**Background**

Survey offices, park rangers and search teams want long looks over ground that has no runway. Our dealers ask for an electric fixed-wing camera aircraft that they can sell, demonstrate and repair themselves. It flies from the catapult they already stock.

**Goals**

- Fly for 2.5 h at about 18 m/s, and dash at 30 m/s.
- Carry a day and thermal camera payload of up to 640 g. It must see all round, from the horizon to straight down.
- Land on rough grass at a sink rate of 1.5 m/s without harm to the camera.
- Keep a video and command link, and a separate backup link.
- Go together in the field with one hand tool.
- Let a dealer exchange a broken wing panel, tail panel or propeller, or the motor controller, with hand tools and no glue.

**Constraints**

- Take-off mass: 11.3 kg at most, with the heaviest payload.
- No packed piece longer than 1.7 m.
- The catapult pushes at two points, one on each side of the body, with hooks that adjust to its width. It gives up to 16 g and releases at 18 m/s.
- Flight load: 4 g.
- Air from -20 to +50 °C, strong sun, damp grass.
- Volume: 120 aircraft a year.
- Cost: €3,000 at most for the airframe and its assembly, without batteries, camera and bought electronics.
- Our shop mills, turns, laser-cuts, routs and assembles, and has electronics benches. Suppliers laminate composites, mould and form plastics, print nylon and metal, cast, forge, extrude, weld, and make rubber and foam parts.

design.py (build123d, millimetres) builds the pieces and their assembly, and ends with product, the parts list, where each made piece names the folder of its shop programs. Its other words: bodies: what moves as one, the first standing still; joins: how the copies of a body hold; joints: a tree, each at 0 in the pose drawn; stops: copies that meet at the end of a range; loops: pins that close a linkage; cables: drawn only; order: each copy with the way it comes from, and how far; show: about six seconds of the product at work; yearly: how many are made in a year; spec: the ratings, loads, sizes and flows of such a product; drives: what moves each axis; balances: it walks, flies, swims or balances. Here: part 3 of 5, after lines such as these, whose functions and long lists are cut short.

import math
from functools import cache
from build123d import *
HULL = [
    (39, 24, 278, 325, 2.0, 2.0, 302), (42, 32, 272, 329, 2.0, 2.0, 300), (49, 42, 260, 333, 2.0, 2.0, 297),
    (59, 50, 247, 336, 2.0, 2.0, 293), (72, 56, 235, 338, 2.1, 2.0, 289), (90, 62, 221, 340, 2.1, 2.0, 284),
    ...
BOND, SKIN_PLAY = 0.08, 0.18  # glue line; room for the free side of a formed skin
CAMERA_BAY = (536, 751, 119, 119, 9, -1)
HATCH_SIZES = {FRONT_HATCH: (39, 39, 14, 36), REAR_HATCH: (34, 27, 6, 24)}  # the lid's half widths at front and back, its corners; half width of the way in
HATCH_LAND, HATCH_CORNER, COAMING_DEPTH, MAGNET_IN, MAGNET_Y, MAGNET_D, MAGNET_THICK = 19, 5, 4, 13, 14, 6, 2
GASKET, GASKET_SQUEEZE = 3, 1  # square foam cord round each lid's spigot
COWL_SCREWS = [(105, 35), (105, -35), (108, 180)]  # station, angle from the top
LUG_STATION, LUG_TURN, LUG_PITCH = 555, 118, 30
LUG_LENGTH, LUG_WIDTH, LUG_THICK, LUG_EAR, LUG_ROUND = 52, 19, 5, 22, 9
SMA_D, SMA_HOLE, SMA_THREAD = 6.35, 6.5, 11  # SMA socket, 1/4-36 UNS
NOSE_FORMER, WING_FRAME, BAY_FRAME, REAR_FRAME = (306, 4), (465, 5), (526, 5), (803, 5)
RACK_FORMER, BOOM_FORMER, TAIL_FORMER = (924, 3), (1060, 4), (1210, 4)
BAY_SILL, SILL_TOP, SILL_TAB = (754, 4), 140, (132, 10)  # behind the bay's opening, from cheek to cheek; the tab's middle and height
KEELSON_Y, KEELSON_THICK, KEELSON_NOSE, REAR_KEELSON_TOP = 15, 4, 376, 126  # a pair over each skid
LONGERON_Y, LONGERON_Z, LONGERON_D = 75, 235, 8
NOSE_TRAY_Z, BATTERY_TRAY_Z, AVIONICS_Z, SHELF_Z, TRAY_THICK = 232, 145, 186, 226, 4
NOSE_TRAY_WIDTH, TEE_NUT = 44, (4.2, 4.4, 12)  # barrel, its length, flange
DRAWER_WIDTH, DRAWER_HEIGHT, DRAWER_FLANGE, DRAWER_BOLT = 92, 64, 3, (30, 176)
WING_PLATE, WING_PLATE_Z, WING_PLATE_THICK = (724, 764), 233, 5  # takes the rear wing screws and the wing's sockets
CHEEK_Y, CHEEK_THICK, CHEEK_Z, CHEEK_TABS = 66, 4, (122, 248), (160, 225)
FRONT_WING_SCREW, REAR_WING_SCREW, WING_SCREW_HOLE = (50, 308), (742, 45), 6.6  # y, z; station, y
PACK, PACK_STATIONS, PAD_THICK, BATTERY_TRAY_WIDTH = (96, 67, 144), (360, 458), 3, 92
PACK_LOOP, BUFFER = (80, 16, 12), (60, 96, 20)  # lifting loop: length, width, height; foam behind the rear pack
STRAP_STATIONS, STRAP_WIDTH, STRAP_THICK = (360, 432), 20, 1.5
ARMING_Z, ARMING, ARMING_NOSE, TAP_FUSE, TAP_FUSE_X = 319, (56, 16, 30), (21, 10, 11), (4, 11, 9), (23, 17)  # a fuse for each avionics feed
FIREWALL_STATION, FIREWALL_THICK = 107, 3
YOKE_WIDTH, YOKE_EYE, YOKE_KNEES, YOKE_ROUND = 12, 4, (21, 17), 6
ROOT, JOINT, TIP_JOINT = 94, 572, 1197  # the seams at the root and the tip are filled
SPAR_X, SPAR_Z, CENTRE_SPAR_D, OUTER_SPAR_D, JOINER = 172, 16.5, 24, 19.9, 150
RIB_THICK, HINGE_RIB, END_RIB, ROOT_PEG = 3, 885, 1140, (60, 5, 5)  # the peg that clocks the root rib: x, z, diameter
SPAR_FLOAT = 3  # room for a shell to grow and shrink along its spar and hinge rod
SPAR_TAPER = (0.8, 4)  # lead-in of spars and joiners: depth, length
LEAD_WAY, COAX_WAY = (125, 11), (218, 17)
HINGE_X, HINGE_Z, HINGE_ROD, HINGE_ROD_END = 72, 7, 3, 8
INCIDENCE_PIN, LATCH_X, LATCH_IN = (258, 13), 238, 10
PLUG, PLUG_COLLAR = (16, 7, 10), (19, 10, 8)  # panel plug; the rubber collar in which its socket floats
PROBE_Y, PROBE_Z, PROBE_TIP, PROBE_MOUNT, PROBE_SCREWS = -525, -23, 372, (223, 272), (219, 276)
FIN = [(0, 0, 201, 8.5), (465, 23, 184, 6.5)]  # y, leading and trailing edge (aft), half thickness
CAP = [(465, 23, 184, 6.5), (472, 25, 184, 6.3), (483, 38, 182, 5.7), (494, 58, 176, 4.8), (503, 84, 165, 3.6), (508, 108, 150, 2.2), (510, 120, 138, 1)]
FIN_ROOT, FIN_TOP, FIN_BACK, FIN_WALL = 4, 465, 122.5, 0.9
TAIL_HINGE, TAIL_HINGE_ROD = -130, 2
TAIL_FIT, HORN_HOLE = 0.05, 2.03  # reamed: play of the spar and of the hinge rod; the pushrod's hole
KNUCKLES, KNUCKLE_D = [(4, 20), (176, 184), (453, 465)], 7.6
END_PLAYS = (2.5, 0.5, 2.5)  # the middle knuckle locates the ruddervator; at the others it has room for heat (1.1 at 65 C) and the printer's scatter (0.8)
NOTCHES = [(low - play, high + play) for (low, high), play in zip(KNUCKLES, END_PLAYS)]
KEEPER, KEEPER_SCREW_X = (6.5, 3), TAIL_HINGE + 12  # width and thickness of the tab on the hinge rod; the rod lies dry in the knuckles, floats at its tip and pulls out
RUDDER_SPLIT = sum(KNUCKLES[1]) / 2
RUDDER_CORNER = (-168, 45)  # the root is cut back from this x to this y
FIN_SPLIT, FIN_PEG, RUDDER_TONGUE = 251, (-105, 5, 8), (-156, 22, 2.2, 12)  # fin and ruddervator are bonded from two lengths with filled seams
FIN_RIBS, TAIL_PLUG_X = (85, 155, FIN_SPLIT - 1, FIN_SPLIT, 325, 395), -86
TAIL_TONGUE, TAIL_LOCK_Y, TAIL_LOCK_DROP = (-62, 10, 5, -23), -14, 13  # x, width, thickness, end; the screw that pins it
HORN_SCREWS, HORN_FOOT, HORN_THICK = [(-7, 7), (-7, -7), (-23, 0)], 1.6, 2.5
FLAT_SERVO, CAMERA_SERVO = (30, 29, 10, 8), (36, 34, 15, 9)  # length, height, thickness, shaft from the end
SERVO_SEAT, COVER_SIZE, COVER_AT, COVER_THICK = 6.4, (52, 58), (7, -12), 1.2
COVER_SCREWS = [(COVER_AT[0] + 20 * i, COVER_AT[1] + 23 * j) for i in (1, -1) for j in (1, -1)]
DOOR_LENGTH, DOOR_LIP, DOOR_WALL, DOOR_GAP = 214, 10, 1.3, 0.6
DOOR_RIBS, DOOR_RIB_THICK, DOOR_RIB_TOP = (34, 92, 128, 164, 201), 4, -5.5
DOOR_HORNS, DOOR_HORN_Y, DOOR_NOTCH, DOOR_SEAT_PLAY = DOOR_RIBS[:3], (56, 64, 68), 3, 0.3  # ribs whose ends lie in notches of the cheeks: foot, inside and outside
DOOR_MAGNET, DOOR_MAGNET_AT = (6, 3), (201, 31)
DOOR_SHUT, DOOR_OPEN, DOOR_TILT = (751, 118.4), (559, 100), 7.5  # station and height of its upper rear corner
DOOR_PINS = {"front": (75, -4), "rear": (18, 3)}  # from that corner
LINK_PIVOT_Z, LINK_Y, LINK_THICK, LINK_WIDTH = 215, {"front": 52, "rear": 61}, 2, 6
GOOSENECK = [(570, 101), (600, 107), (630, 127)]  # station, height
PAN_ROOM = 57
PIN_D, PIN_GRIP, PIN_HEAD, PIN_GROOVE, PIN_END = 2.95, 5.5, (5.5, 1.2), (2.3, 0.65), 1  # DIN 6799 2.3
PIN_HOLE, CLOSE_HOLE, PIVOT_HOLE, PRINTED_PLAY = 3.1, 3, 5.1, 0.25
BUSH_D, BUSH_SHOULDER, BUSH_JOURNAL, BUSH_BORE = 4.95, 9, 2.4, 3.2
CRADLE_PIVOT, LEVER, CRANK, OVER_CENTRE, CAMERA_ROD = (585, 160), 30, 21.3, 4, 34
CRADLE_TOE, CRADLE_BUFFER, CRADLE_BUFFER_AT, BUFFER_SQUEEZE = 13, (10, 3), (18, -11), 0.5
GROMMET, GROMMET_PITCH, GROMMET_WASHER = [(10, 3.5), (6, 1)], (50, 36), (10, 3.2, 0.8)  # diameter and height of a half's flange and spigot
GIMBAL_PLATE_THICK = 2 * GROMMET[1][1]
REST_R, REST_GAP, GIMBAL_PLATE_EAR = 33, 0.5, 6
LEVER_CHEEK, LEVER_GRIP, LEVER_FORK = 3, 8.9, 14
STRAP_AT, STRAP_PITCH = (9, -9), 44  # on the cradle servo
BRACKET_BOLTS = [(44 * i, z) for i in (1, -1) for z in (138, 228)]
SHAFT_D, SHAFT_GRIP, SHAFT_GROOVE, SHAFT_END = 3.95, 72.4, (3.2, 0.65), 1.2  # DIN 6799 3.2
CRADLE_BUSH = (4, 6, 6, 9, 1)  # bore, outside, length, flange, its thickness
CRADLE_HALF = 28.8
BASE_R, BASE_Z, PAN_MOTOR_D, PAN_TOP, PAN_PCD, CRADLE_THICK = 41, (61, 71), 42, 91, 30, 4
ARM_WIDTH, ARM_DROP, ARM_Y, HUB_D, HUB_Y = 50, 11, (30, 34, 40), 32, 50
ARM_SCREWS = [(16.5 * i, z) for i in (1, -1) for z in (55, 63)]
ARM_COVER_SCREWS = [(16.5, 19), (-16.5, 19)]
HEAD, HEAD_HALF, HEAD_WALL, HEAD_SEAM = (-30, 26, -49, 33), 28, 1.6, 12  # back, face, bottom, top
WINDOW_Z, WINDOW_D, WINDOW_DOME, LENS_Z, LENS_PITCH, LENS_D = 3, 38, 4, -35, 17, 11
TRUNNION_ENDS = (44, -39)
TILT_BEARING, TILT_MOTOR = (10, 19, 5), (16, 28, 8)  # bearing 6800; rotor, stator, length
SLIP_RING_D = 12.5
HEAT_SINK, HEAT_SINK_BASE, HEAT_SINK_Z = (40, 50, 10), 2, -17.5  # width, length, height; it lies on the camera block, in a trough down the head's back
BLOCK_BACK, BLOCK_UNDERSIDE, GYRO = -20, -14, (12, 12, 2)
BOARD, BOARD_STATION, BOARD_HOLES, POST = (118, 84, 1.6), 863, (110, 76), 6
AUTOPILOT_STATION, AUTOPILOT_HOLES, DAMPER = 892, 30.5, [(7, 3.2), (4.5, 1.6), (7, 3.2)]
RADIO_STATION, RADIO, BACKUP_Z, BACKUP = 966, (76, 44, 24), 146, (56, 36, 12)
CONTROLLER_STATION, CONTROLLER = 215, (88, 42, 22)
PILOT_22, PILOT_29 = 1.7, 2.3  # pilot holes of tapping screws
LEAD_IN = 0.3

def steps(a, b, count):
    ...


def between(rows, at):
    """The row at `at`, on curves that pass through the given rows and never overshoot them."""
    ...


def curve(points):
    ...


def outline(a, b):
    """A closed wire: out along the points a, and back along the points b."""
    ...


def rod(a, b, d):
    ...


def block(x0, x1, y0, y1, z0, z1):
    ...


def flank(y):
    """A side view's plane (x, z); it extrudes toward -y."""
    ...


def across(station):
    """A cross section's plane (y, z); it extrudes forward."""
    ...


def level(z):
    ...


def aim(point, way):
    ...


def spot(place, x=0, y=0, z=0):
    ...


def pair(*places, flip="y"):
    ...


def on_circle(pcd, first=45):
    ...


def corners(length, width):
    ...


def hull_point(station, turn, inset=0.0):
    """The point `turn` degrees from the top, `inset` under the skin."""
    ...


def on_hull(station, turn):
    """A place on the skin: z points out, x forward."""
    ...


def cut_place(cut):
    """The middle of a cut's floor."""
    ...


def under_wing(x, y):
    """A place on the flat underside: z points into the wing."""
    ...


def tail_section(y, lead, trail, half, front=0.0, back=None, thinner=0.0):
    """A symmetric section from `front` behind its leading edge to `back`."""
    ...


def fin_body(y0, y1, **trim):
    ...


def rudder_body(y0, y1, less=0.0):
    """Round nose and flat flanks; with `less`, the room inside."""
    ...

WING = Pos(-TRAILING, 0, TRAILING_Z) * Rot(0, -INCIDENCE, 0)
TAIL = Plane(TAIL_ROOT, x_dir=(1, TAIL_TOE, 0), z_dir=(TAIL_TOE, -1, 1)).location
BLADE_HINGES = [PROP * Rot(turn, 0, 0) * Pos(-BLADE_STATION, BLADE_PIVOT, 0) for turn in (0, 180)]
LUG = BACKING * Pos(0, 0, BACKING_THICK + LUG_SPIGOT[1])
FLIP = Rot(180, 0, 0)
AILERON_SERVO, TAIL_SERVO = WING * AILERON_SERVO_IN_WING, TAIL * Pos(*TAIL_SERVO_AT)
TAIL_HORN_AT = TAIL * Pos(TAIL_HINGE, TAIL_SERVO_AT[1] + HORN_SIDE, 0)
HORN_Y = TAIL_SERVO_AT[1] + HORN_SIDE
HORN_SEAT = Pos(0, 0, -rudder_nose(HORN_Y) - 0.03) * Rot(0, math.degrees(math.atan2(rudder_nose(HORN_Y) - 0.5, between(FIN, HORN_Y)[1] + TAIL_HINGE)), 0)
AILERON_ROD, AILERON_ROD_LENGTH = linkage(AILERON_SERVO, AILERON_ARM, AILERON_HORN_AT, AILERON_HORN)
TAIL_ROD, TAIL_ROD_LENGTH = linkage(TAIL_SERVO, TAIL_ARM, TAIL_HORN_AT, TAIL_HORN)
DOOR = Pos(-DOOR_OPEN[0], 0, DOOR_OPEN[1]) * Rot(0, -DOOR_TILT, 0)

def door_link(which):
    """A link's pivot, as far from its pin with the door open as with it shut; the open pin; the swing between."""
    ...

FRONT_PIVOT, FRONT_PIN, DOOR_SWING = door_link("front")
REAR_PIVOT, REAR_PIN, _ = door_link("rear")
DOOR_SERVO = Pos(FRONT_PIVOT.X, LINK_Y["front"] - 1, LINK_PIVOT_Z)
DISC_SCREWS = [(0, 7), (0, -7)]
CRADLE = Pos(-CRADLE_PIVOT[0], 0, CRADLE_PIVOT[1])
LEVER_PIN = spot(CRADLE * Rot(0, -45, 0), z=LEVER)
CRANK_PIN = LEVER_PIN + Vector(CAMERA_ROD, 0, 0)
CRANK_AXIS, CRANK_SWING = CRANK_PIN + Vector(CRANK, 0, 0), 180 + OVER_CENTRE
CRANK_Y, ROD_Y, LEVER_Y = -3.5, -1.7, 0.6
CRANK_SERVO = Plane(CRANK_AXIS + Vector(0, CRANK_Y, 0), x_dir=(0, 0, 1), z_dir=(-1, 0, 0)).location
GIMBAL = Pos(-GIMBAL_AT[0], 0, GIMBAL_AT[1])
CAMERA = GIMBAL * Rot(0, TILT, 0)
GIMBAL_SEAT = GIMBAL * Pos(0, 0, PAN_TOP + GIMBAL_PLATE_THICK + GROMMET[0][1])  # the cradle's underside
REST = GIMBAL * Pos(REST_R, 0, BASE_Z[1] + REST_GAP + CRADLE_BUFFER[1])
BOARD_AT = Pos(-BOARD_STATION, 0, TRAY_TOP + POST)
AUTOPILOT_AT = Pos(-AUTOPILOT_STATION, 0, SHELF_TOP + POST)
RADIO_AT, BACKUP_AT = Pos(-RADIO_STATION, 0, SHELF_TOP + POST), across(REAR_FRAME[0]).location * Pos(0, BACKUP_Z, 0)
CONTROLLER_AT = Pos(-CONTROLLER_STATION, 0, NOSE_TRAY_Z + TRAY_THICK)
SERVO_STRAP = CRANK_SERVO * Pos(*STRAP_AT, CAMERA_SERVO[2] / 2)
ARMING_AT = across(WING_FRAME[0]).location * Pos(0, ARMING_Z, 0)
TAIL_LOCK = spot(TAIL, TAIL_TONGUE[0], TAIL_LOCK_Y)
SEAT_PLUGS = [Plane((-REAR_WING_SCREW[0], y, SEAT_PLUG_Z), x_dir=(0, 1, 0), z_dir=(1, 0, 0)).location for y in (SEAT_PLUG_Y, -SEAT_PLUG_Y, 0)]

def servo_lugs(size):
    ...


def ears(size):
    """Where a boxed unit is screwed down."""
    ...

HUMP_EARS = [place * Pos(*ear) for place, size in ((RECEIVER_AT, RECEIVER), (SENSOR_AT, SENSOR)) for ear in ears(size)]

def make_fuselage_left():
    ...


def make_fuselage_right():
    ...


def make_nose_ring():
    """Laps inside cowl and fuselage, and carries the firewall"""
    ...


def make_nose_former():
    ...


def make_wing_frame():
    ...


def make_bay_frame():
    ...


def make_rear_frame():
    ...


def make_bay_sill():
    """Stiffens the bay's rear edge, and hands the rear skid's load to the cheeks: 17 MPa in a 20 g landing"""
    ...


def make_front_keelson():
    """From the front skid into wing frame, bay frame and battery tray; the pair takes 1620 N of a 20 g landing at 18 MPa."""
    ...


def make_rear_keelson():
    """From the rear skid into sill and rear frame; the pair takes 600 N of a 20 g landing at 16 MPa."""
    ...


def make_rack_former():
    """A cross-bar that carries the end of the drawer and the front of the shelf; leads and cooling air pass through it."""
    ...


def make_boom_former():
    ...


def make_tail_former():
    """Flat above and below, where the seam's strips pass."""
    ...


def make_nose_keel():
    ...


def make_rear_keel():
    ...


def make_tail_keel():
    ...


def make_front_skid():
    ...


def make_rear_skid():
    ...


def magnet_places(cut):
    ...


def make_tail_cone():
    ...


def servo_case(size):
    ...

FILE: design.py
def make_fin_cap():
    with BuildPart() as cap:
        add(Solid.make_loft([tail_section(*row) for row in CAP]))
        add(fin_body(FIN_TOP - 8, FIN_TOP, front=3.3, back=FIN_BACK - 1.5, thinner=FIN_WALL + BOND))
        add(fin_body(FIN_TOP - 9, FIN_TOP + 3, front=8, back=FIN_BACK - 3, thinner=2 * FIN_WALL + 0.2), mode=Mode.SUBTRACT)
        add(Solid.make_loft([tail_section(y, *between(CAP, y), front=6, back=back, thinner=1.1) for y, back in ((FIN_TOP + 2, 160), (483, 158), (497, 148))]), mode=Mode.SUBTRACT)
    return cap.part


def make_hinge_keeper():
    """Bonded on the end of a tail hinge rod before the rod goes in, and screwed to the fin's root"""
    (width, thick), reach = KEEPER, KEEPER_SCREW_X - TAIL_HINGE
    with BuildPart() as tab:
        with BuildSketch():
            SlotCenterPoint((reach / 2, 0), (reach, 0), width)
            Circle((TAIL_HINGE_ROD + 0.2) / 2, mode=Mode.SUBTRACT)
            with Locations((reach, 0)):
                Circle(3.2 / 2, mode=Mode.SUBTRACT)
        extrude(amount=thick)
    return tab.part


@cache
def ruddervator():
    low, high = FIN_ROOT + END_PLAYS[0], FIN_TOP - END_PLAYS[2]
    corner_x, corner_y = RUDDER_CORNER
    room = rudder_body(corner_y - 15, NOTCHES[2][0] - 8, FIN_WALL) - block(-120, -200, KNUCKLES[1][0] - 8, HORN_Y + 11, -9, 9)
    with BuildPart() as surface:
        add(rudder_body(low, high))
        add(room - block(corner_x, -210, 0, corner_y + 3, -9, 9), mode=Mode.SUBTRACT)
        with BuildSketch():
            Polygon((corner_x, low), (-between(FIN, corner_y)[1], corner_y), (-210, corner_y), (-210, low), align=None)
            for first, last in NOTCHES:
                with Locations((TAIL_HINGE + 1, (first + last) / 2)):
                    Rectangle(13, last - first)
        extrude(amount=10, both=True, mode=Mode.SUBTRACT)
        add(rod((TAIL_HINGE, 0, 0), (TAIL_HINGE, FIN_TOP, 0), TAIL_HINGE_ROD + TAIL_FIT), mode=Mode.SUBTRACT)  # four short reamed bearings
        add(rod((TAIL_HINGE, KNUCKLES[1][1] + 9, 0), (TAIL_HINGE, HORN_Y + 12, 0), TAIL_HINGE_ROD + 0.5), mode=Mode.SUBTRACT)
        add([rod((TAIL_HINGE - 11, a, 0), (TAIL_HINGE - 11, b, 0), 4) for a, b in ((0, corner_y), (NOTCHES[2][0] - 10, FIN_TOP))], mode=Mode.SUBTRACT)  # powder ways
        add([Pos(TAIL_HINGE, HORN_Y) * HORN_SEAT * rod((x, y, -1), (x, y, 5.1), PILOT_22) for x, y in HORN_SCREWS], mode=Mode.SUBTRACT)
    return surface.part


def rudder_tongue(play=0.0):
    x, width, thick, length = RUDDER_TONGUE
    return block(x - width / 2 - play, x + width / 2 + play, RUDDER_SPLIT - 1, RUDDER_SPLIT + length + 3 * play, -thick / 2 - play, thick / 2 + play)


def make_ruddervator_root():
    with BuildPart() as lower:
        add(ruddervator() & block(-120, -210, 0, RUDDER_SPLIT, -9, 9))
        add(rudder_tongue())
    return lower.part


def make_ruddervator():
    with BuildPart() as upper:
        add(ruddervator() & block(-120, -210, RUDDER_SPLIT, FIN_TOP, -9, 9))
        add(rudder_tongue(0.1), mode=Mode.SUBTRACT)
    return upper.part


# ======== Door

def door_lug_y(which):
    """The inner face of a lug: outside the front link, inside the rear one."""
    return LINK_Y[which] + LINK_THICK + 0.3 if which == "front" else LINK_Y[which] - 3.3


def door_section(x, out):
    """Points across the shut door, `out` outside the belly."""
    return [(x, p.Y, p.Z - DOOR_SHUT[1]) for p in (hull_point(DOOR_SHUT[0] - x, turn, -out) for turn in steps(125, 235, 22))]


def make_door():
    """A ribbed tray that follows the belly and laps the bay's rim, where two magnets hold it shut; built from its upper rear corner.

    Soft ground presses it onto cheeks and bracket, not onto its links: half of a 10 g landing is 29 MPa in the ribs.
    """
    along, pan = steps(-2 * DOOR_LIP, DOOR_LENGTH + 2 * DOOR_LIP, 8), spot(DOOR.inverse() * GIMBAL, z=35)
    rise = between(HULL, CAMERA_BAY[0])[1] - between(HULL, CAMERA_BAY[1])[1]
    inside = Solid.make_loft([Wire([curve(p), Edge.make_line(p[-1], p[0])]) for p in (door_section(x, DOOR_GAP + DOOR_WALL / 2) for x in along)])
    magnets = pair(Pos(*DOOR_MAGNET_AT, DOOR_RIB_TOP))
    with BuildPart() as door:
        add(Solid.make_loft([outline(door_section(x, DOOR_GAP), door_section(x, DOOR_GAP + DOOR_WALL)) for x in along]))
        with BuildSketch(Plane.XZ):
            Polygon((0, 0), (0, -10), (-DOOR_LIP, -12.6), (-DOOR_LIP, -20), (DOOR_LENGTH + DOOR_LIP, -20), (DOOR_LENGTH + DOOR_LIP, rise - 12.6),
                    (DOOR_LENGTH + 2, rise - 10), (DOOR_LENGTH, 0), align=None)
            fillet([v for v in vertices() if -1 < v.X < DOOR_LENGTH + 3], 3)
        extrude(amount=100, both=True, mode=Mode.INTERSECT)
        foot, inner, outer = DOOR_HORN_Y
        for x in DOOR_RIBS:
            top = CHEEK_Z[0] + DOOR_NOTCH - DOOR_SEAT_PLAY - DOOR_SHUT[1]
            half = [(80, -20), (80, 0), *([(outer, 0), (outer, top), (inner, top)] if x in DOOR_HORNS else [(inner, 0)]), (foot, DOOR_RIB_TOP)]
            with BuildSketch(Plane.YZ.offset(x), mode=Mode.PRIVATE) as rib_side:
                Polygon(*half, *((-y, z) for y, z in reversed(half)), align=None)
            add(extrude(rib_side.sketch, amount=DOOR_RIB_THICK / 2, both=True, mode=Mode.PRIVATE) & inside)
        add([place * rod((0, 0, 0), (0, 0, -10), DOOR_MAGNET[0] + 3) & inside for place in magnets])
        add([place * rod((0, 0, 0), (0, 0, -DOOR_MAGNET[1] - 0.05), DOOR_MAGNET[0] + 0.2) for place in magnets], mode=Mode.SUBTRACT)
        add(rod((pan.X, 0, -30), (pan.X, 0, 10), 2 * PAN_ROOM), mode=Mode.SUBTRACT)
        for which, (x, z) in DOOR_PINS.items():
            y = door_lug_y(which)
            floor = min(door_section(x, DOOR_GAP), key=lambda p: abs(p[1] - y))[2] - 3
            with BuildSketch(flank(y + 3), mode=Mode.PRIVATE) as lug:
                Polygon((x - 9, floor), (x + 9, floor), (x + 3.4, z + 1), (x - 3.4, z + 1), align=None)
                with Locations((x, z)):
                    Circle(3.5)
                    Circle((PIN_D + PRINTED_PLAY) / 2, mode=Mode.SUBTRACT)
            left = extrude(lug.sketch, amount=3, dir=(0, -1, 0), mode=Mode.PRIVATE) & inside
            add([left, mirror(left, Plane.XZ, mode=Mode.PRIVATE)])
    return door.part


def gooseneck(which):
    """A door link, built round its pivot; its neck passes under the front edge of the bay."""
    pivot, pin, _ = door_link(which)
    eye = (pin.X - pivot.X, pin.Z - pivot.Z)
    start, middle, elbow = ((-station - pivot.X, z - pivot.Z) for station, z in GOOSENECK)
    with BuildPart() as link:
        with BuildSketch():
            SlotArc(Edge.make_three_point_arc(start, middle, elbow), LINK_WIDTH)
            SlotCenterPoint((Vector(start) + Vector(eye)) / 2, eye, LINK_WIDTH - 0.2)
            SlotCenterPoint(Vector(elbow) / 2, elbow, LINK_WIDTH + 3)
            Circle(11 if which == "front" else 7)
            with Locations(eye):
                Circle(3.6)
                Circle(PIN_HOLE / 2, mode=Mode.SUBTRACT)
            Circle(PIVOT_HOLE / 2, mode=Mode.SUBTRACT)
            if which == "front":
                with Locations(DISC_SCREWS):
                    Circle(2.2 / 2, mode=Mode.SUBTRACT)
        extrude(amount=LINK_THICK)
    return link.part


def make_front_link():
    return gooseneck("front")


def make_rear_link():
    return gooseneck("rear")


def turned(steps_along, bore=0.0, lead_in=()):
    """A round piece along +z from (diameter, length) steps; `lead_in` names the ends (0, -1) that are chamfered."""
    points, z = [(bore / 2, 0)], 0
    for d, length in steps_along:
        points += [(d / 2, z), (d / 2, z := z + length)]
    with BuildPart() as piece:
        with BuildSketch(Plane.XZ):
            Polygon(*points, (bore / 2, z), align=None)
            for end in lead_in:
                chamfer(vertices().group_by(Axis.Y)[end].sort_by(Axis.X)[-1], LEAD_IN)
        revolve(axis=Axis.Z)
    return piece.part


def bush_length(which):
    return CHEEK_Y - LINK_Y[which] + 0.2


# Turned pieces: steps (diameter, length) and bore
LINK_PIN = [PIN_HEAD, (PIN_D, PIN_GRIP), PIN_GROOVE, (PIN_D, PIN_END)], 0
LEVER_PIN_STEPS = [PIN_HEAD, (PIN_D, LEVER_GRIP), PIN_GROOVE, (PIN_D, PIN_END)], 0
CRADLE_SHAFT = [(SHAFT_D, SHAFT_END), SHAFT_GROOVE, (SHAFT_D, SHAFT_GRIP), SHAFT_GROOVE, (SHAFT_D, SHAFT_END)], 0
FRONT_BUSH, REAR_BUSH = (([(BUSH_SHOULDER, bush_length(which) - BUSH_JOURNAL), (BUSH_D, BUSH_JOURNAL)], BUSH_BORE) for which in LINK_Y)
FLANGED_BUSH = [CRADLE_BUSH[3:], CRADLE_BUSH[1:3]], CRADLE_BUSH[0]


def make_link_pin():
    return turned(*LINK_PIN, [-1])


def make_front_pivot_bush():
    return turned(*FRONT_BUSH, [-1])


def make_rear_pivot_bush():
    return turned(*REAR_BUSH, [-1])


# ======== Camera

def make_lever_pin():
    return turned(*LEVER_PIN_STEPS, [-1])


def make_cradle_shaft():
    return turned(*CRADLE_SHAFT, [0, -1])


def make_cradle_bush():
    return turned(*FLANGED_BUSH, [-1])


BUFFER_SEAT = CRADLE_TOE + CRADLE_BUFFER[1] - BUFFER_SQUEEZE
DOOR_CATCH = Vector(DOOR_MAGNET_AT[0] - DOOR_SHUT[0], DOOR_MAGNET_AT[1], DOOR_SHUT[1] + DOOR_RIB_TOP + 0.1)


def make_camera_bracket():
    """On the bay frame: bears the cradle and both servos, and comes out with them by four screws"""
    wall, (station, z) = sum(BAY_FRAME), CRADLE_PIVOT
    with BuildPart() as bracket:
        with BuildSketch(across(wall + 3)):
            with Locations((0, 183)):
                RectangleRounded(100, 102, 6)
            with Locations((0, 188)):
                RectangleRounded(16, 32, 4, mode=Mode.SUBTRACT)  # the crank swings in here
            with Locations(BRACKET_BOLTS):
                Circle(3.4 / 2, mode=Mode.SUBTRACT)
        extrude(amount=3)
        with BuildSketch(flank(SHAFT_GRIP / 2 - 0.2), flank(-CRADLE_HALF - 1.2)):
            Polygon((-wall, 134), (-wall, 166), (-wall - 10, 157), (-station + 22, 157), (-station, z + 7), (-station, z - 7), (-station + 8, 142), align=None)
            with Locations((-station, z)):
                Circle(7)
                Circle(CRADLE_BUSH[0] / 2, mode=Mode.SUBTRACT)
        extrude(amount=6, dir=(0, -1, 0))
        add(CRADLE * block(BUFFER_SEAT, BUFFER_SEAT + 7, -CRADLE_HALF - 4, CRADLE_HALF + 4, CRADLE_BUFFER_AT[1] - 6, CRADLE_BUFFER_AT[1] + 5.5))  # bar for the buffers
        add(Pos(CRANK_AXIS) * Rot(0, OVER_CENTRE, 0) * block(9, 19, CRANK_Y - 1.5, CRANK_Y + 1.5, -11, -(CLOSE_HOLE + 3) / 2))  # the crank's stop
        x, y, low = DOOR_CATCH
        with BuildSketch(flank(y + 5), flank(5 - y)):  # legs for the door's magnets
            Polygon((-wall - 1, 140), (-wall - 1, 133), (x + 5, low), (x - 5, low), (x - 5, 146), align=None)
        extrude(amount=10, dir=(0, -1, 0))
        add([rod((x, side * y, low), (x, side * y, low + DOOR_MAGNET[1] + 0.05), DOOR_MAGNET[0] + 0.2) for side in (1, -1)], mode=Mode.SUBTRACT)
        foot, half_case = wall + 1 + CRANK_AXIS.X, CAMERA_SERVO[2] / 2
        add([CRANK_SERVO * block(STRAP_AT[0] - 9, STRAP_AT[0] + 9, y - 2, y + 2, -half_case, foot) for y in (STRAP_AT[1], -35)])  # the case lies on these
        for way, (x, y) in zip((1, -1), servo_lugs(CAMERA_SERVO)):
            add(CRANK_SERVO * block(x - 1.5, x + 1.5, -48 - CRANK_Y, 48 - CRANK_Y, foot + 12, foot))
            add(CRANK_SERVO * block(x - 2.7, x + 2.7, y - 4, y + 4, -0.75, foot))
            add(SERVO_STRAP * Pos(way * STRAP_PITCH / 2, 0) * block(-3.7, 3.7, -4, 4, 0, foot - half_case))
            add([CRANK_SERVO * rod((x, y, 0), (x, y, -8), PILOT_22), SERVO_STRAP * Pos(way * STRAP_PITCH / 2, 0) * rod((0, 0, 0), (0, 0, -9), PILOT_29)], mode=Mode.SUBTRACT)
        (_, shelf_y), (far, _) = servo_lugs(CAMERA_SERVO)
        shelf = LINK_PIVOT_Z - half_case - 0.3
        with BuildSketch(flank(DOOR_SERVO.position.Y + shelf_y + 5)):
            end = FRONT_PIVOT.X + far - 3
            Polygon((-wall, shelf), (end, shelf), (end, shelf - 6), (-wall, shelf - 22), align=None)
        extrude(amount=10, dir=(0, -1, 0))
        for x, y in servo_lugs(CAMERA_SERVO):
            add(DOOR_SERVO * block(x - 2.7, x + 2.7, y - 4, y + 4, -0.75, -half_case - 1))
            add(DOOR_SERVO * rod((x, y, 0), (x, y, -8), PILOT_22), mode=Mode.SUBTRACT)
    return bracket.part


def make_servo_strap():
    """Takes the rod's pull off the cradle servo's lugs"""
    with BuildPart() as strap:
        with BuildSketch():
            SlotCenterToCenter(STRAP_PITCH, 8)
            with GridLocations(STRAP_PITCH, 0, 2, 1):
                Circle(3.4 / 2, mode=Mode.SUBTRACT)
        extrude(amount=LINK_THICK)
    return strap.part


def make_gimbal_plate():
    """Screwed on the pan motor; its four ears take the grommets"""
    ear_places = corners(*GROMMET_PITCH)
    with BuildPart() as plate:
        with BuildSketch():
            Circle(PAN_MOTOR_D / 2)
            for x, y in ear_places[:2]:
                SlotCenterPoint((0, 0), (x, y), 2 * GIMBAL_PLATE_EAR)
            with Locations(ear_places):
                Circle(GROMMET[1][0] / 2, mode=Mode.SUBTRACT)
            with Locations(on_circle(PAN_PCD)):
                Circle(3.4 / 2, mode=Mode.SUBTRACT)
            Circle(SLIP_RING_D / 2 + 2, mode=Mode.SUBTRACT)
        extrude(amount=GIMBAL_PLATE_THICK)
    return plate.part


def make_cradle():
    """Built round its pivot; the forked lever takes the rod, and the post ahead of the pan motor is the stowed gimbal's rest"""
    pan, _, floor = GIMBAL_SEAT.position - CRADLE.position
    back, half = pan - GROMMET_PITCH[0] / 2 - 5.5, GROMMET_PITCH[1] / 2 + 5.5
    rest_x, _, rest_z = REST.position - CRADLE.position
    lever = Rot(0, -45, 0)
    with BuildPart() as cradle:
        with BuildSketch(level(floor)):
            with Locations(((back + CRADLE_TOE) / 2, 0)):
                RectangleRounded(CRADLE_TOE - back, 2 * half, 3)
            with Locations((-18, 0)):
                Rectangle(36, 2 * CRADLE_HALF)
            with Locations((pan, 0)):
                Circle(13 / 2, mode=Mode.SUBTRACT)
            with Locations([(pan + x, y) for x, y in on_circle(PAN_PCD)]):  # the gimbal's screws go in through these
                Circle(8 / 2, mode=Mode.SUBTRACT)
        extrude(amount=CRADLE_THICK)
        with BuildSketch(flank(half), flank(3 - half)):  # ribs over the rear grommets
            Polygon((back + 2, floor + 1), (0, floor + 1), (0, 2), (back + 2, floor + CRADLE_THICK + 1), align=None)
        extrude(amount=3, dir=(0, -1, 0))
        add([rod((pan + x, y, floor), (pan + x, y, floor + 6.5), 8) for x, y in corners(*GROMMET_PITCH)])
        add([block(0, CRADLE_TOE, -half, half, floor, -3), block(CRADLE_TOE - 3, CRADLE_TOE, -half, half, CRADLE_BUFFER_AT[1] - CRADLE_BUFFER[0] / 2, floor)])
        add([block(rest_x - 7, CRADLE_TOE, -5, 5, rest_z, floor), rod((rest_x, 0, rest_z), (rest_x, 0, rest_z + 4), CRADLE_BUFFER[0] + 1)])
        with BuildSketch(flank(CRADLE_HALF), flank(6 - CRADLE_HALF)):
            Polygon((0, floor + 1), (5.5, -2), (-2, 5.6), (-36, floor + CRADLE_THICK), (-36, floor + 1), align=None)
            Circle(6)
        extrude(amount=6, dir=(0, -1, 0))
        add([rod((0, -CRADLE_HALF, 0), (0, CRADLE_HALF, 0), 11), block(-2, 1, 1 - CRADLE_HALF, CRADLE_HALF - 1, floor + 1, 0)])
        with BuildSketch(Plane(lever * flank(LEVER_Y + LEVER_CHEEK).location)):
            Circle(7.2)
            Polygon((7, 0), (4.4, LEVER), (-4.4, LEVER), (-7, 0), align=None)
            with Locations((0, LEVER)):
                Circle(4.5)
                Circle(CLOSE_HOLE / 2, mode=Mode.SUBTRACT)
        extrude(amount=LEVER_GRIP - 0.3)
        add(lever * block(-10, 10, ROD_Y - 0.3, LEVER_Y, LEVER - LEVER_FORK, LEVER + 10), mode=Mode.SUBTRACT)
        add([rod((pan + x, y, floor), (pan + x, y, floor + 5), 4) for x, y in corners(*GROMMET_PITCH)], mode=Mode.SUBTRACT)
        add(rod((0, -CRADLE_HALF, 0), (0, CRADLE_HALF, 0), 5), mode=Mode.SUBTRACT)
        add([rod((0, side * CRADLE_HALF, 0), (0, side * (CRADLE_HALF - CRADLE_BUSH[2] - 0.5), 0), CRADLE_BUSH[1] + 0.2) for side in (1, -1)], mode=Mode.SUBTRACT)
    return cradle.part


def make_camera_rod():
    with BuildPart() as link:
        with BuildSketch():
            SlotCenterToCenter(CAMERA_ROD, 7.2)
            with GridLocations(CAMERA_ROD, 0, 2, 1):
                Circle(CLOSE_HOLE / 2, mode=Mode.SUBTRACT)
        extrude(amount=LINK_THICK)
    return link.part


def make_fork_base():
    low, high = BASE_Z
    with BuildPart() as base:
        with BuildSketch(level(low - 15)):
            Circle(BASE_R)
            Rectangle(ARM_WIDTH, 2 * ARM_Y[1])
            Rectangle(BASE_R - 1, 2 * ARM_Y[1] - 4, align=(Align.MAX, Align.CENTER))
            Rectangle(100, 2 * ARM_Y[1], mode=Mode.INTERSECT)
        extrude(amount=high - low + 15)
        with BuildSketch(Plane.XZ):  # room for the head
            Polygon((-50, low + 1), (22, low + 1), (22, low - 5), (50, low - 5), (50, 0), (-50, 0), align=None)
        extrude(amount=HEAD_HALF + 0.7, both=True, mode=Mode.SUBTRACT)
        with BuildSketch(level(low)):
            RectangleRounded(40, 2 * HEAD_HALF, 8)
        extrude(amount=high - low - 3, mode=Mode.SUBTRACT)
        add([rod((x, y, low), (x, y, high), 3.4) for x, y in on_circle(PAN_PCD)] + [rod((0, 0, low), (0, 0, high), 6.1)], mode=Mode.SUBTRACT)
        add([rod((x, side * ARM_Y[1], z), (x, side * (ARM_Y[1] - 7), z), PILOT_22) for x, z in ARM_SCREWS for side in (1, -1)], mode=Mode.SUBTRACT)
        add(rod((0, -40, low + 3.5), (0, 40, low + 3.5), 6), mode=Mode.SUBTRACT)
    return base.part


def arm_outline(less=0.0):
    with BuildSketch() as arm:
        with Locations((0, -ARM_DROP)):
            Circle(ARM_WIDTH / 2 - less)
            Rectangle(ARM_WIDTH - 2 * less, BASE_Z[1] + ARM_DROP - less, align=(Align.CENTER, Align.MIN))
    return arm.sketch


def make_fork_arm():
    inner, step, outer = ARM_Y
    with BuildPart() as arm:
        extrude(flank(outer) * arm_outline(), amount=outer - inner)
        fillet(faces().sort_by(Axis.Y)[-1].edges().filter_by(lambda e: e.center().Z < BASE_Z[1] - 1), 1.5)
        add(block(-30, 30, inner, step, BASE_Z[0] - 15.1, 80), mode=Mode.SUBTRACT)
        add([rod((0, inner, 0), (0, outer, 0), TILT_BEARING[1] - 2), rod((0, inner, 0), (0, inner + TILT_BEARING[2], 0), TILT_BEARING[1] + 0.05)], mode=Mode.SUBTRACT)
        add(rod((0, outer - 4, 0), (0, outer, 0), TILT_MOTOR[1] + 0.1), mode=Mode.SUBTRACT)
        add([block(-4, 4, outer - 5, outer, 0, BASE_Z[0] + 6), block(-11, 11, inner + 2, outer, 18, 39)], mode=Mode.SUBTRACT)  # cable way
        add(rod((0, inner, BASE_Z[0] + 3.5), (0, outer, BASE_Z[0] + 3.5), 6), mode=Mode.SUBTRACT)
        for x, z in ARM_SCREWS:
            add([rod((x, inner, z), (x, outer, z), 2.5), rod((x, outer - 1.5, z), (x, outer, z), 4.8)], mode=Mode.SUBTRACT)
        add([rod((x, outer, z), (x, outer - 7, z), PILOT_22) for x, z in ARM_COVER_SCREWS], mode=Mode.SUBTRACT)
    return arm.part


def make_arm_cover():
    outer = ARM_Y[2]
    with BuildPart() as cover:
        extrude(flank(outer + COVER_THICK) * arm_outline(2), amount=COVER_THICK)
        add(rod((0, outer, 0), (0, HUB_Y, 0), HUB_D))
        fillet(edges().group_by(Axis.Y)[-1], 1)
        add(rod((0, outer, 0), (0, HUB_Y - 1.3, 0), HUB_D - 2.6), mode=Mode.SUBTRACT)
        add([rod((x, outer, z), (x, HUB_Y, z), 4.8) for x, z in ARM_SCREWS] + [rod((x, outer, z), (x, HUB_Y, z), 2.5) for x, z in ARM_COVER_SCREWS], mode=Mode.SUBTRACT)
    return cover.part


def head_body(less=0.0):
    back, face, bottom, top = HEAD
    with BuildPart() as body:
        with BuildSketch(Plane.XZ):
            Polygon((back + less, bottom + less), (face - less, bottom + less), (face - less, top - less), (back + less, top - less), align=None)
            for corner, radius in (((back, top), 28), ((face, top), 12), ((back, bottom), 8), ((face, bottom), 7.3)):
                fillet(vertices().sort_by_distance(corner)[0], radius - less)
        extrude(amount=HEAD_HALF - less, both=True)
        fillet([e for e in edges() if abs(e.center().Y) > 1], 6 - less)
    return body.part


def make_camera_shell():
    """The back of the head, with hollow trunnions for its bearings."""
    with BuildPart() as shell:
        add(head_body())
        add(rod((0, -ARM_Y[0], 0), (0, ARM_Y[0], 0), TILT_BEARING[0] + 2.4))
        add(rod(*((0, y, 0) for y in TRUNNION_ENDS), TILT_BEARING[0] - 0.05))
        add([head_body(HEAD_WALL), rod((0, -50, 0), (0, 50, 0), 6), block(HEAD_SEAM, 50, -40, 40, -60, 60)], mode=Mode.SUBTRACT)
        width, length, _ = HEAT_SINK  # the trough runs out through crown and chin, level with the floor of the sink's channels
        add(head_body(HEAD_WALL / 2) & block(HEAD[0], BLOCK_BACK - 0.1, -width / 2 - 1.3, width / 2 + 1.3, -60, 60))
        add(block(HEAD[0], BLOCK_BACK - HEAT_SINK_BASE, -width / 2 - 0.1, width / 2 + 0.1, -60, 60), mode=Mode.SUBTRACT)
        with BuildSketch(Plane.YZ.offset(BLOCK_BACK)), Locations((0, HEAT_SINK_Z)):
            Rectangle(width + 0.2, length + 0.2)
        extrude(amount=-HEAT_SINK_BASE, mode=Mode.SUBTRACT)
    return shell.part


LENSES = [(y, LENS_Z) for y in (-LENS_PITCH, 0, LENS_PITCH)]


def make_camera_face():
    face = HEAD[1]
    with BuildPart() as front:
        add(head_body() & block(HEAD_SEAM + 0.05, 50, -40, 40, -60, 60))
        add(head_body(HEAD_WALL + BOND) & block(HEAD_SEAM - 4, HEAD_SEAM + 1, -40, 40, -60, 60))
        add(rod((face - 5, 0, WINDOW_Z), (face + 3, 0, WINDOW_Z), WINDOW_D + 5))
        fillet(edges().group_by(Axis.X)[-1], 1.5)
        add(head_body(HEAD_WALL + 1.2), mode=Mode.SUBTRACT)
        add([rod((face - 8, 0, WINDOW_Z), (face + 3, 0, WINDOW_Z), WINDOW_D - 3), rod((face + 0.5, 0, WINDOW_Z), (face + 3, 0, WINDOW_Z), WINDOW_D + 0.15)], mode=Mode.SUBTRACT)
        add([rod((face - 5, y, z), (face + 1, y, z), LENS_D - 1.85) for y, z in LENSES], mode=Mode.SUBTRACT)
    return front.part


def make_camera_block():
    """The heavy zoom camera lies on the tilt axis, so that the head balances; the small sensors hang below it"""
    face = HEAD[1] - HEAD_WALL - 1.2
    with BuildPart() as unit:
        add([block(BLOCK_BACK, face - 0.05, -22, 22, BLOCK_UNDERSIDE, 21), block(face - 11, face - 0.05, -22, 22, -40, BLOCK_UNDERSIDE)])
        fillet(edges().filter_by(Axis.X).group_by(Axis.Z)[0] + edges().filter_by(Axis.X).group_by(Axis.Z)[-1], 3)
        add(rod((-6, 0, WINDOW_Z), (face + 2, 0, WINDOW_Z), WINDOW_D - 3.15))
        add([rod((0, 0, WINDOW_Z), (face + 2, 0, WINDOW_Z), WINDOW_D - 8), *(rod((face - 8, y, z), (face, y, z), LENS_D - 4) for y, z in LENSES)], mode=Mode.SUBTRACT)
    return unit.part


def make_heat_sink():
    """Its ten channels are open at both ends. With the shell it sheds the block's 8 W at about 2.3 K/W in flight; stowed, the camera is switched off"""
    width, length, height = HEAT_SINK
    with BuildPart() as sink:
        Box(length, width, height, align=(Align.CENTER, Align.CENTER, Align.MIN))
        with Locations((0, 0, height)), GridLocations(0, (width - 1) / 10, 1, 10):
            Box(length, (width - 1) / 10 - 1, 2 * (height - HEAT_SINK_BASE), mode=Mode.SUBTRACT)
    return sink.part


def make_camera_window():
    with BuildPart() as window:
        with BuildSketch(Plane.XZ):
            with BuildLine():
                Polyline((0, 2 + WINDOW_DOME), (0, 0), (WINDOW_D / 2, 0), (WINDOW_D / 2, 2))
                TangentArc((0, 2 + WINDOW_DOME), (WINDOW_D / 2, 2), tangent=(1, 0))
            make_face()
        revolve(axis=Axis.Z)
    return window.part


def make_pan_rotor():
    with BuildPart() as bell:
        add(rod((0, 0, BASE_Z[1]), (0, 0, PAN_TOP - 5.3), PAN_MOTOR_D))
        add([rod((0, 0, BASE_Z[1] + 6), (0, 0, PAN_TOP), PAN_MOTOR_D - 5), rod((0, 0, 0), (0, 0, PAN_TOP), SLIP_RING_D + 0.1)], mode=Mode.SUBTRACT)
        add([rod((x, y, BASE_Z[1]), (x, y, BASE_Z[1] + 6), 3) for x, y in on_circle(PAN_PCD)], mode=Mode.SUBTRACT)
    return bell.part


def make_pan_stator():
    with BuildPart() as stator:
        add([rod((0, 0, PAN_TOP - 5), (0, 0, PAN_TOP), PAN_MOTOR_D), rod((0, 0, BASE_Z[1] + 6.1), (0, 0, PAN_TOP), PAN_MOTOR_D - 5.1)])
        add(rod((0, 0, 0), (0, 0, PAN_TOP), SLIP_RING_D + 0.1), mode=Mode.SUBTRACT)
        add([rod((x, y, PAN_TOP), (x, y, PAN_TOP - 6), 3) for x, y in on_circle(PAN_PCD)], mode=Mode.SUBTRACT)
    return stator.part


def make_slip_ring_body():
    with BuildPart() as body:
        add(turned([(SLIP_RING_D, 14)]))
        add(rod((0, 0, 0), (0, 0, 10), 6.05), mode=Mode.SUBTRACT)
    return body.part


def make_power_board():
    with BuildPart() as board:
        with BuildSketch():
            RectangleRounded(*BOARD[:2], 3)
            with Locations(corners(*BOARD_HOLES)):
                Circle(3.2 / 2, mode=Mode.SUBTRACT)
        extrude(amount=BOARD[2])
    return board.part


# ======== Bought pieces

def tube(outside, inside, length):
    return turned([(outside, length)], inside)

def spar(outside, inside, length, male):
    """A tube that is tapered where it starts, or funnelled at both ends."""
    (depth, run), r, bore = SPAR_TAPER, outside / 2, inside / 2
    points = [(bore, 0), (r - depth, 0), (r, run), (r, length), (bore, length)] if male else [(bore + depth, 0), (r, 0), (r, length), (bore + depth, length), (bore, length - run), (bore, run)]
    with BuildPart() as piece:
        with BuildSketch(Plane.XZ):
            Polygon(*points, align=None)
        revolve(axis=Axis.Z)
    return piece.part


def boxed_unit(size, fins=0):
    """A cased unit with an ear at each end"""
    length, width, height = size
    with BuildPart() as unit:
        with BuildSketch():
            RectangleRounded(length, width, 3)
        extrude(amount=height)
        if fins:
            with Locations((0, 0, height)), GridLocations(0, width / fins, 1, fins - 1):
                Box(length, width / fins - 2, 10, mode=Mode.SUBTRACT)
        with BuildSketch():
            SlotCenterToCenter(length + 10, 10)
            with Locations(ears(size)):
                Circle(3.3 / 2, mode=Mode.SUBTRACT)
        extrude(amount=2)
    return unit.part


def make_autopilot():
    """30.5 stack pattern"""
    with BuildPart() as unit:
        with BuildSketch(level(3.2)):
            RectangleRounded(40, 40, 4)
            with Locations(corners(AUTOPILOT_HOLES, AUTOPILOT_HOLES)):
                Circle(4.5 / 2, mode=Mode.SUBTRACT)
        extrude(amount=1.6)
        add([block(-20, 20, -10.5, 10.5, 4.8, 14), block(-10.5, 10.5, -20, 20, 4.8, 14)])
    return unit.part


def make_battery_pack():
    with BuildPart() as pack:
        with BuildSketch():
            RectangleRounded(*PACK[:2], 5)
        extrude(amount=PACK[2])
        add(block(PACK[0] / 2 - 11, PACK[0] / 2 - 1, 9, 30, PACK[2], PACK[2] + 8))
        length, width, height = PACK_LOOP  # a webbing loop to lift it by
        with BuildSketch(Plane.XZ), Locations((0, PACK[2])):
            RectangleRounded(length, 2 * height, 8)
            RectangleRounded(length - 3, 2 * height - 3, 6.5, mode=Mode.SUBTRACT)
        extrude(amount=width / 2, both=True)
    return pack.part


def make_strap():
    height = PACK[2] + PAD_THICK + TRAY_THICK
    with BuildPart() as strap:
        with BuildSketch(Plane.YZ), Locations((0, height / 2)):
            RectangleRounded(PACK[1] + 2 * STRAP_THICK, height + 2 * STRAP_THICK, STRAP_THICK)
            Rectangle(PACK[1], height, mode=Mode.SUBTRACT)
        extrude(amount=STRAP_WIDTH / 2, both=True)
    return strap.part


def connector(size, male):
    """Mating face at y = 0: the plug lies on +y, and its tapered nose, keyed by two cut corners, enters the socket"""
    (width, height, depth), play = size, 0 if male else 0.01
    x, z = width / 2 - 1.5 + play, height / 2 - 1.2 + play
    with BuildPart() as body:
        add(block(-width / 2, width / 2, 0, depth if male else -depth, -height / 2, height / 2))
        with BuildSketch(Plane.XZ):
            Polygon((-x, -z), (x, -z), (x, z - 1.8), (x - 1.8, z), (1.8 - x, z), (-x, z - 1.8), align=None)
        extrude(amount=4 + play, dir=(0, -1, 0), mode=Mode.ADD if male else Mode.SUBTRACT)
        if male:
            chamfer(edges().group_by(Axis.Y)[0], 1)
        else:
            chamfer(faces().sort_by(Axis.Y)[-1].inner_wires()[0].edges(), 0.5)
    return body.part


def make_socket_collar():
    """Lets a socket find its plug by 1 each way, so that the plug carries no flight load"""
    width, height, depth = PLUG_COLLAR
    with BuildPart() as collar:
        with BuildSketch(Plane.XZ):
            Rectangle(width, height)
            Rectangle(*PLUG[:2], mode=Mode.SUBTRACT)
        extrude(amount=depth)
    return collar.part


def antenna(low_d, high_d, length, neck):
    """Tapered whip on an SMA nut."""
    with BuildPart() as whip:
        with BuildSketch(Plane.XZ):
            Polygon((SMA_D / 2, SKIN_PLAY), (5, SKIN_PLAY), (5, neck), (low_d / 2, neck), (high_d / 2, length), (0, length), (0, 8), (SMA_D / 2, 8), align=None)
            fillet([v for v in vertices() if v.Y == length and v.X > 0], 1.5)
        revolve(axis=Axis.Z)
    return whip.part


def make_antenna_socket():
    """SMA bulkhead socket"""
    with BuildPart() as socket:
        with BuildSketch():
            RegularPolygon(4, 6, major_radius=False)
        extrude(amount=-2)
        add([rod((0, 0, 0), (0, 0, SMA_THREAD), SMA_D), rod((0, 0, 0), (0, 0, -7), 4.5)])
    return socket.part


def make_arming_socket():
    with BuildPart() as unit:
        add(boxed_unit(ARMING))
        for x, (width, height, depth) in ((0, ARMING_NOSE), *((x, (*TAP_FUSE[:2], TAP_FUSE[2] - 4)) for x in TAP_FUSE_X)):
            with Locations((x, 0, ARMING[2])):
                Box(width - 0.02, height - 0.02, 2 * depth, mode=Mode.SUBTRACT)
    return unit.part


def make_arming_plug():
    """A loop plug of the XT90 size, with a finger ring that stands under the hatch"""
    width, height, depth = ARMING_NOSE
    with BuildPart() as plug:
        add([block(-width / 2 - 2, width / 2 + 2, -height / 2 - 1, height / 2 + 1, 0, 8), block(-width / 2, width / 2, -height / 2, height / 2, -depth, 0)])
        with BuildSketch(Plane.XZ), Locations((0, 17)):
            Circle(11.5)
            Circle(8.5, mode=Mode.SUBTRACT)
        extrude(amount=2, both=True)
    return plug.part


def make_air_probe():
    """Pitot and static tube, along +z."""
    length = PROBE_TIP - PROBE_MOUNT[1]
    with BuildPart() as probe:
        add(turned([(9, 22), (12, 13), (9, length - 13)], 2))
        fillet(edges().group_by(Axis.Z)[-1].sort_by(SortBy.RADIUS)[-1], 3)
    return probe.part


def screw(d, length, head_d, head_h, kind):
    """A "cap", "button", "pan" or "thumb" screw, or a "tapping" screw with its point."""
    point = 0.8 * d if kind == "tapping" else 0.12 * d
    with BuildPart() as piece:
        with BuildSketch(Plane.XZ):
            with BuildLine():
                Polyline((head_d / 2, head_h * 0.2), (head_d / 2, 0), (d / 2, 0), (d / 2, point - length), (d / 2 - min(point, 0.4 * d), -length), (0, -length), (0, head_h))
                if kind in ("cap", "thumb"):
                    Polyline((0, head_h), (head_d * 0.45, head_h), (head_d / 2, head_h * 0.9), (head_d / 2, head_h * 0.2))
                else:
                    top = head_d * (0.2 if kind == "button" else 0.3)
                    Line((0, head_h), (top, head_h))
                    SagittaArc((top, head_h), (head_d / 2, head_h * 0.2), head_h * 0.13)
            make_face()
        revolve(axis=Axis.Z)
        with BuildSketch(level(head_h)):
            if kind in ("cap", "button", "thumb"):
                RegularPolygon(d * (0.38 if kind == "cap" else 0.32), 6, major_radius=False)
            else:
                Rectangle(d, d / 4)
                Rectangle(d / 4, d)
        extrude(amount=-head_h * 0.55, mode=Mode.SUBTRACT)
    return piece.part


def make_insert(d, length):
    with BuildPart() as insert:
        with BuildSketch():
            Circle(d / 2 + 0.5)
            Circle(d / 2, mode=Mode.SUBTRACT)
        extrude(amount=-length)
    return insert.part


def nut(d, flats, hexagon, height):
    with BuildPart() as piece:
        with BuildSketch():
            RegularPolygon(flats / 2, 6, major_radius=False)
        extrude(amount=hexagon)
        add(rod((0, 0, 0), (0, 0, height), flats - 0.4))
        add(rod((0, 0, 0), (0, 0, height), d), mode=Mode.SUBTRACT)
    return piece.part


def make_tee_nut():
    """Its four prongs, which bite into the plywood, aren't drawn"""
    barrel, length, flange = TEE_NUT
    with BuildPart() as piece:
        add([rod((0, 0, 0), (0, 0, 1), flange), rod((0, 0, 0), (0, 0, -length), barrel + 0.04)])
        add(rod((0, 0, 1), (0, 0, -length), 3), mode=Mode.SUBTRACT)
    return piece.part


def e_clip(groove, outside):
    """Open toward +y."""
    with BuildPart() as clip:
        with BuildSketch():
            Circle(outside / 2)
            Circle(groove / 2, mode=Mode.SUBTRACT)
            Polygon((-0.42 * groove, 0), (0.42 * groove, 0), (0.5 * groove, outside), (-0.5 * groove, outside), align=None, mode=Mode.SUBTRACT)
        extrude(amount=0.6)
    return clip.part


# ======== Where the small pieces sit

TO_Y = Rot(-90, 0, 0)  # turns a piece's z axis to +y
FORE, AFT, LEFT, RIGHT, UP, DOWN = (1, 0, 0), (-1, 0, 0), (0, 1, 0), (0, -1, 0), (0, 0, 1), (0, 0, -1)
SURFACE_SERVOS = [AILERON_SERVO, TAIL_SERVO]
RODS = [(AILERON_ROD, AILERON_ROD_LENGTH), (TAIL_ROD, TAIL_ROD_LENGTH)]


def pairs(places, flip="y"):
    """Left, right, left, right."""
    return [p for place in places for p in pair(place, flip=flip)]


def sideways(point, y, way):
    return aim((point.X, y, point.Z), (0, way, 0))


def clip_on(pin, distance, comes_from):
    """An E-clip on a pin or shaft, with its back to where it comes from."""
    axis = Plane(pin).z_dir
    return Plane(spot(pin, z=distance + 0.02), x_dir=axis.cross(Vector(comes_from)), z_dir=axis).location


def flat_pair(y, thick, place=Pos(), x=0, z=0):
    """A plate from y outward, on both sides."""
    return [place * flank(face).location * Pos(x, z) for face in (y + thick, -y)]


COWL_SCREW_PLACES = [on_hull(*at) for at in COWL_SCREWS]
FIREWALL_BACK = FIREWALL_STATION + FIREWALL_THICK
WING_SCREW_PLACES = pair(aim((-WING_FRAME[0], *FRONT_WING_SCREW), FORE)) + pair(aim((-REAR_WING_SCREW[0], REAR_WING_SCREW[1], WING_PLATE_Z), DOWN))
LUG_SCREW_PLACES = pair(*(LUG * Pos(way * LUG_PITCH / 2, 0, LUG_THICK) for way in (1, -1)))
LATCH_PLACES = pair(WING * Pos(LATCH_X, JOINT - LATCH_IN, -2) * FLIP)
TAIL_LOCK_PLACES = pair(aim(TAIL_LOCK - Vector(0, 0, TAIL_LOCK_DROP), DOWN))
HINGE_SCREW_PLACES = pair(TAIL * aim((KEEPER_SCREW_X, FIN_ROOT - KEEPER[1], 0), RIGHT))
BLADE_BOLT_PLACES = [place * Pos(0, 0, YOKE_WIDTH / 2) for place in BLADE_HINGES]
SERVO_SCREW_PLACES = [p for servo in SURFACE_SERVOS for p in pair(*(servo * Pos(x, y, -0.75) * FLIP for x, y in servo_lugs(FLAT_SERVO)))]
SERVO_SCREW_PLACES += [servo * Pos(x, y, 0.75) for servo in (DOOR_SERVO, CRANK_SERVO) for x, y in servo_lugs(CAMERA_SERVO)]
COVER_SCREW_PLACES = [p for servo in SURFACE_SERVOS for p in pair(*(servo * Pos(x, y, -SERVO_SEAT - COVER_THICK) * FLIP for x, y in COVER_SCREWS))]
HORN_SCREW_PLACES = pair(*(TAIL_HORN_AT * HORN_SEAT * Pos(x, y, -HORN_FOOT) * FLIP for x, y in HORN_SCREWS))
PROBE_SCREW_PLACES = [WING * under_wing(x, PROBE_Y) * Pos(0, 0, -COVER_THICK) * FLIP for x in PROBE_SCREWS]
# Screws with nuts: place of the head, and grip. The first ones, whose nuts no spanner reaches, have tee nuts
BOLTED = [(aim((-sum(BAY_FRAME) - 3, y, z), AFT), 3 + BAY_FRAME[1]) for y, z in BRACKET_BOLTS]
BOLTED += [(BACKUP_AT * Pos(*ear, 2), 2 + REAR_FRAME[1]) for ear in ears(BACKUP)]
BOLTED += [(place, DRAWER_FLANGE + REAR_FRAME[1]) for place in pair(aim((DRAWER_FLANGE - REAR_FRAME[0], *DRAWER_BOLT), FORE))]
ANCHORED = len(BOLTED)
BOLTED += [(place * Pos(*ear, 2), 2 + thick) for place, size, thick in ((CONTROLLER_AT, CONTROLLER, TRAY_THICK), (ARMING_AT, ARMING, WING_FRAME[1])) for ear in ears(size)]
PIVOTS = [(REAR_PIVOT, 1, "rear"), (REAR_PIVOT, -1, "rear"), (FRONT_PIVOT, -1, "front")]
BUSH_PLACES = [sideways(point, side * CHEEK_Y, -side) for point, side, _ in PIVOTS]
WASHER_PLACES = [place * Pos(0, 0, bush_length(which)) for place, (_, _, which) in zip(BUSH_PLACES, PIVOTS)]
BOLTED += [(place * Pos(0, 0, 0.5), 0.5 + bush_length(which) + CHEEK_THICK) for place, (_, _, which) in zip(WASHER_PLACES, PIVOTS)]
NUT_PLACES = [place * Pos(0, 0, -grip) * FLIP for place, grip in BOLTED]
TRAY_SCREW_PLACES = [BOARD_AT * Pos(*p, BOARD[2]) for p in corners(*BOARD_HOLES)] + [RADIO_AT * Pos(*ear, 2) for ear in ears(RADIO)]
HUMP_SCREW_PLACES = [ear * FLIP for ear in HUMP_EARS]
STRAP_SCREW_PLACES = [SERVO_STRAP * Pos(way * STRAP_PITCH / 2, 0, LINK_THICK) for way in (1, -1)]
DAMPER_PLACES = [AUTOPILOT_AT * Pos(*p) for p in corners(AUTOPILOT_HOLES, AUTOPILOT_HOLES)]
DAMPER_TOPS = [place * Pos(0, 0, sum(length for _, length in DAMPER)) for place in DAMPER_PLACES]
GROMMET_PLACES = [GIMBAL_SEAT * Pos(*p) * FLIP for p in corners(*GROMMET_PITCH)]
GROMMET_ENDS = [place * Pos(0, 0, 2 * GROMMET[0][1] + GIMBAL_PLATE_THICK) for place in GROMMET_PLACES]
PIN_LEAD = PIN_HEAD[1] + 0.1
PIN_PLACES = pair(sideways(FRONT_PIN, LINK_Y["front"] - PIN_LEAD, 1)) + pair(sideways(REAR_PIN, LINK_Y["rear"] + LINK_THICK + PIN_LEAD, -1))
PIN_PLACES += [sideways(CRANK_PIN, CRANK_Y - 1.5 - PIN_LEAD, 1), sideways(LEVER_PIN, LEVER_Y + LEVER_CHEEK + PIN_LEAD, -1)]
PIN_GRIPS = [PIN_GRIP] * 5 + [LEVER_GRIP]
CLIP_WAYS = [tuple(-Plane(DOOR).x_dir)] * 2 + [tuple(Plane(DOOR).x_dir)] * 2 + [UP] * 2
SHAFT_AT = sideways(CRADLE.position, SHAFT_GRIP / 2 + SHAFT_GROOVE[1] + SHAFT_END, -1)
PAN_SCREW_PLACES = [GIMBAL * Pos(*p, BASE_Z[1] - 3) * FLIP for p in on_circle(PAN_PCD)]
ARM_SCREW_PLACES = pair(*(GIMBAL * Pos(x, ARM_Y[2] - 1.5, z) * TO_Y for x, z in ARM_SCREWS))
HUB_SCREW_PLACES = pair(*(GIMBAL * Pos(x, ARM_Y[2] + COVER_THICK, z) * TO_Y for x, z in ARM_COVER_SCREWS))
BEARING_PLACES, HUB_PLACES = pair(GIMBAL * Pos(0, ARM_Y[0], 0) * TO_Y), pair(GIMBAL * Pos(0, ARM_Y[2] - 4, 0) * TO_Y)
PLUG_PLACES = pairs([WING * Pos(LEAD_WAY[0], JOINT, LEAD_WAY[1]), TAIL * Pos(TAIL_PLUG_X, FIN_ROOT, 0)], "z") + SEAT_PLUGS
GASKET_PLACES = [cut_place(cut) * Pos(0, 0, -GASKET - 0.6) for cut in HATCH_SIZES]
DOOR_MAGNET_PLACES = pair(DOOR * Pos(*DOOR_MAGNET_AT, DOOR_RIB_TOP - DOOR_MAGNET[1])) + pair(Pos(DOOR_CATCH))
LENS_PLACES = [CAMERA * Pos(HEAD[1] - 2.7, y, z) * Rot(0, 90, 0) for y, z in LENSES]
MAGNET_PLACES = [place * Pos(0, 0, z) for cut in HATCH_SIZES for z in (-MAGNET_THICK, 0.05) for place in magnet_places(cut)]
CRANK_WAY = CRANK_AXIS - CRANK_PIN
FRAMES = [across(sum(frame)).location for frame in (NOSE_FORMER, WING_FRAME, BAY_FRAME, REAR_FRAME, BOOM_FORMER, TAIL_FORMER)]
WEB_Y = HINGE_RIB + RIB_THICK / 2
OUTER_SPAR_LENGTH, HINGE_ROD_LENGTH, LONGERON_LENGTH = END_RIB + RIB_THICK + SPAR_FLOAT - JOINT + JOINER, TIP_JOINT + HINGE_ROD_END - JOINT, sum(REAR_FRAME) - NOSE_FORMER[0]
CENTRE_SPAR_LENGTH, TAIL_HINGE_LENGTH = 2 * (JOINT - SPAR_FLOAT), FIN_TOP - SPAR_FLOAT - FIN_ROOT + KEEPER[1]


def copies(piece, places):
    return [place * piece for place in places]


if __name__ == "__main__":
    small_screw, tray_screw = screw(2.2, 6.5, 4.2, 1.8, "tapping"), screw(2.9, 9.5, 5.5, 2.4, "tapping")
    flat_case, camera_case, lock_nut = servo_case(FLAT_SERVO), servo_case(CAMERA_SERVO), nut(3, 5.5, 2.4, 4)
    lens = turned([(LENS_D - 2, 2.7), (LENS_D, 2.5)])
    assembly = Compound(children=[
        make_bay_frame().moved(FRAMES[2]),  # Bay frame-1
        make_nose_former().moved(FRAMES[0]),  # Nose former-1
        make_wing_frame().moved(FRAMES[1]),  # Wing frame-1
        make_rear_frame().moved(FRAMES[3]),  # Rear frame-1
        make_boom_former().moved(FRAMES[4]),  # Boom former-1
        make_tail_former().moved(FRAMES[5]),  # Tail former-1
        make_fuselage_left(),  # Fuselage left-1
        make_fuselage_right(),  # Fuselage right-1
        make_nose_ring(),  # Nose ring-1
        make_tail_cone(),  # Tail cone-1
        make_nose_keel(),  # Nose keel-1
        make_rear_keel(),  # Rear keel-1
        make_tail_keel(),  # Tail keel-1
        *copies(make_front_keelson(), flat_pair(KEELSON_Y, KEELSON_THICK)),  # Front keelson
        *copies(make_rear_keelson(), flat_pair(KEELSON_Y, KEELSON_THICK)),  # Rear keelson
        across(sum(BAY_SILL)).location * make_bay_sill(),  # Bay sill-1
        across(sum(RACK_FORMER)).location * make_rack_former(),  # Rack former-1
        make_front_skid(),  # Front skid-1
        make_rear_skid(),  # Rear skid-1
        *copies(tube(LONGERON_D, 6, LONGERON_LENGTH), pair(aim((-NOSE_FORMER[0], LONGERON_Y, LONGERON_Z), AFT))),  # Longeron
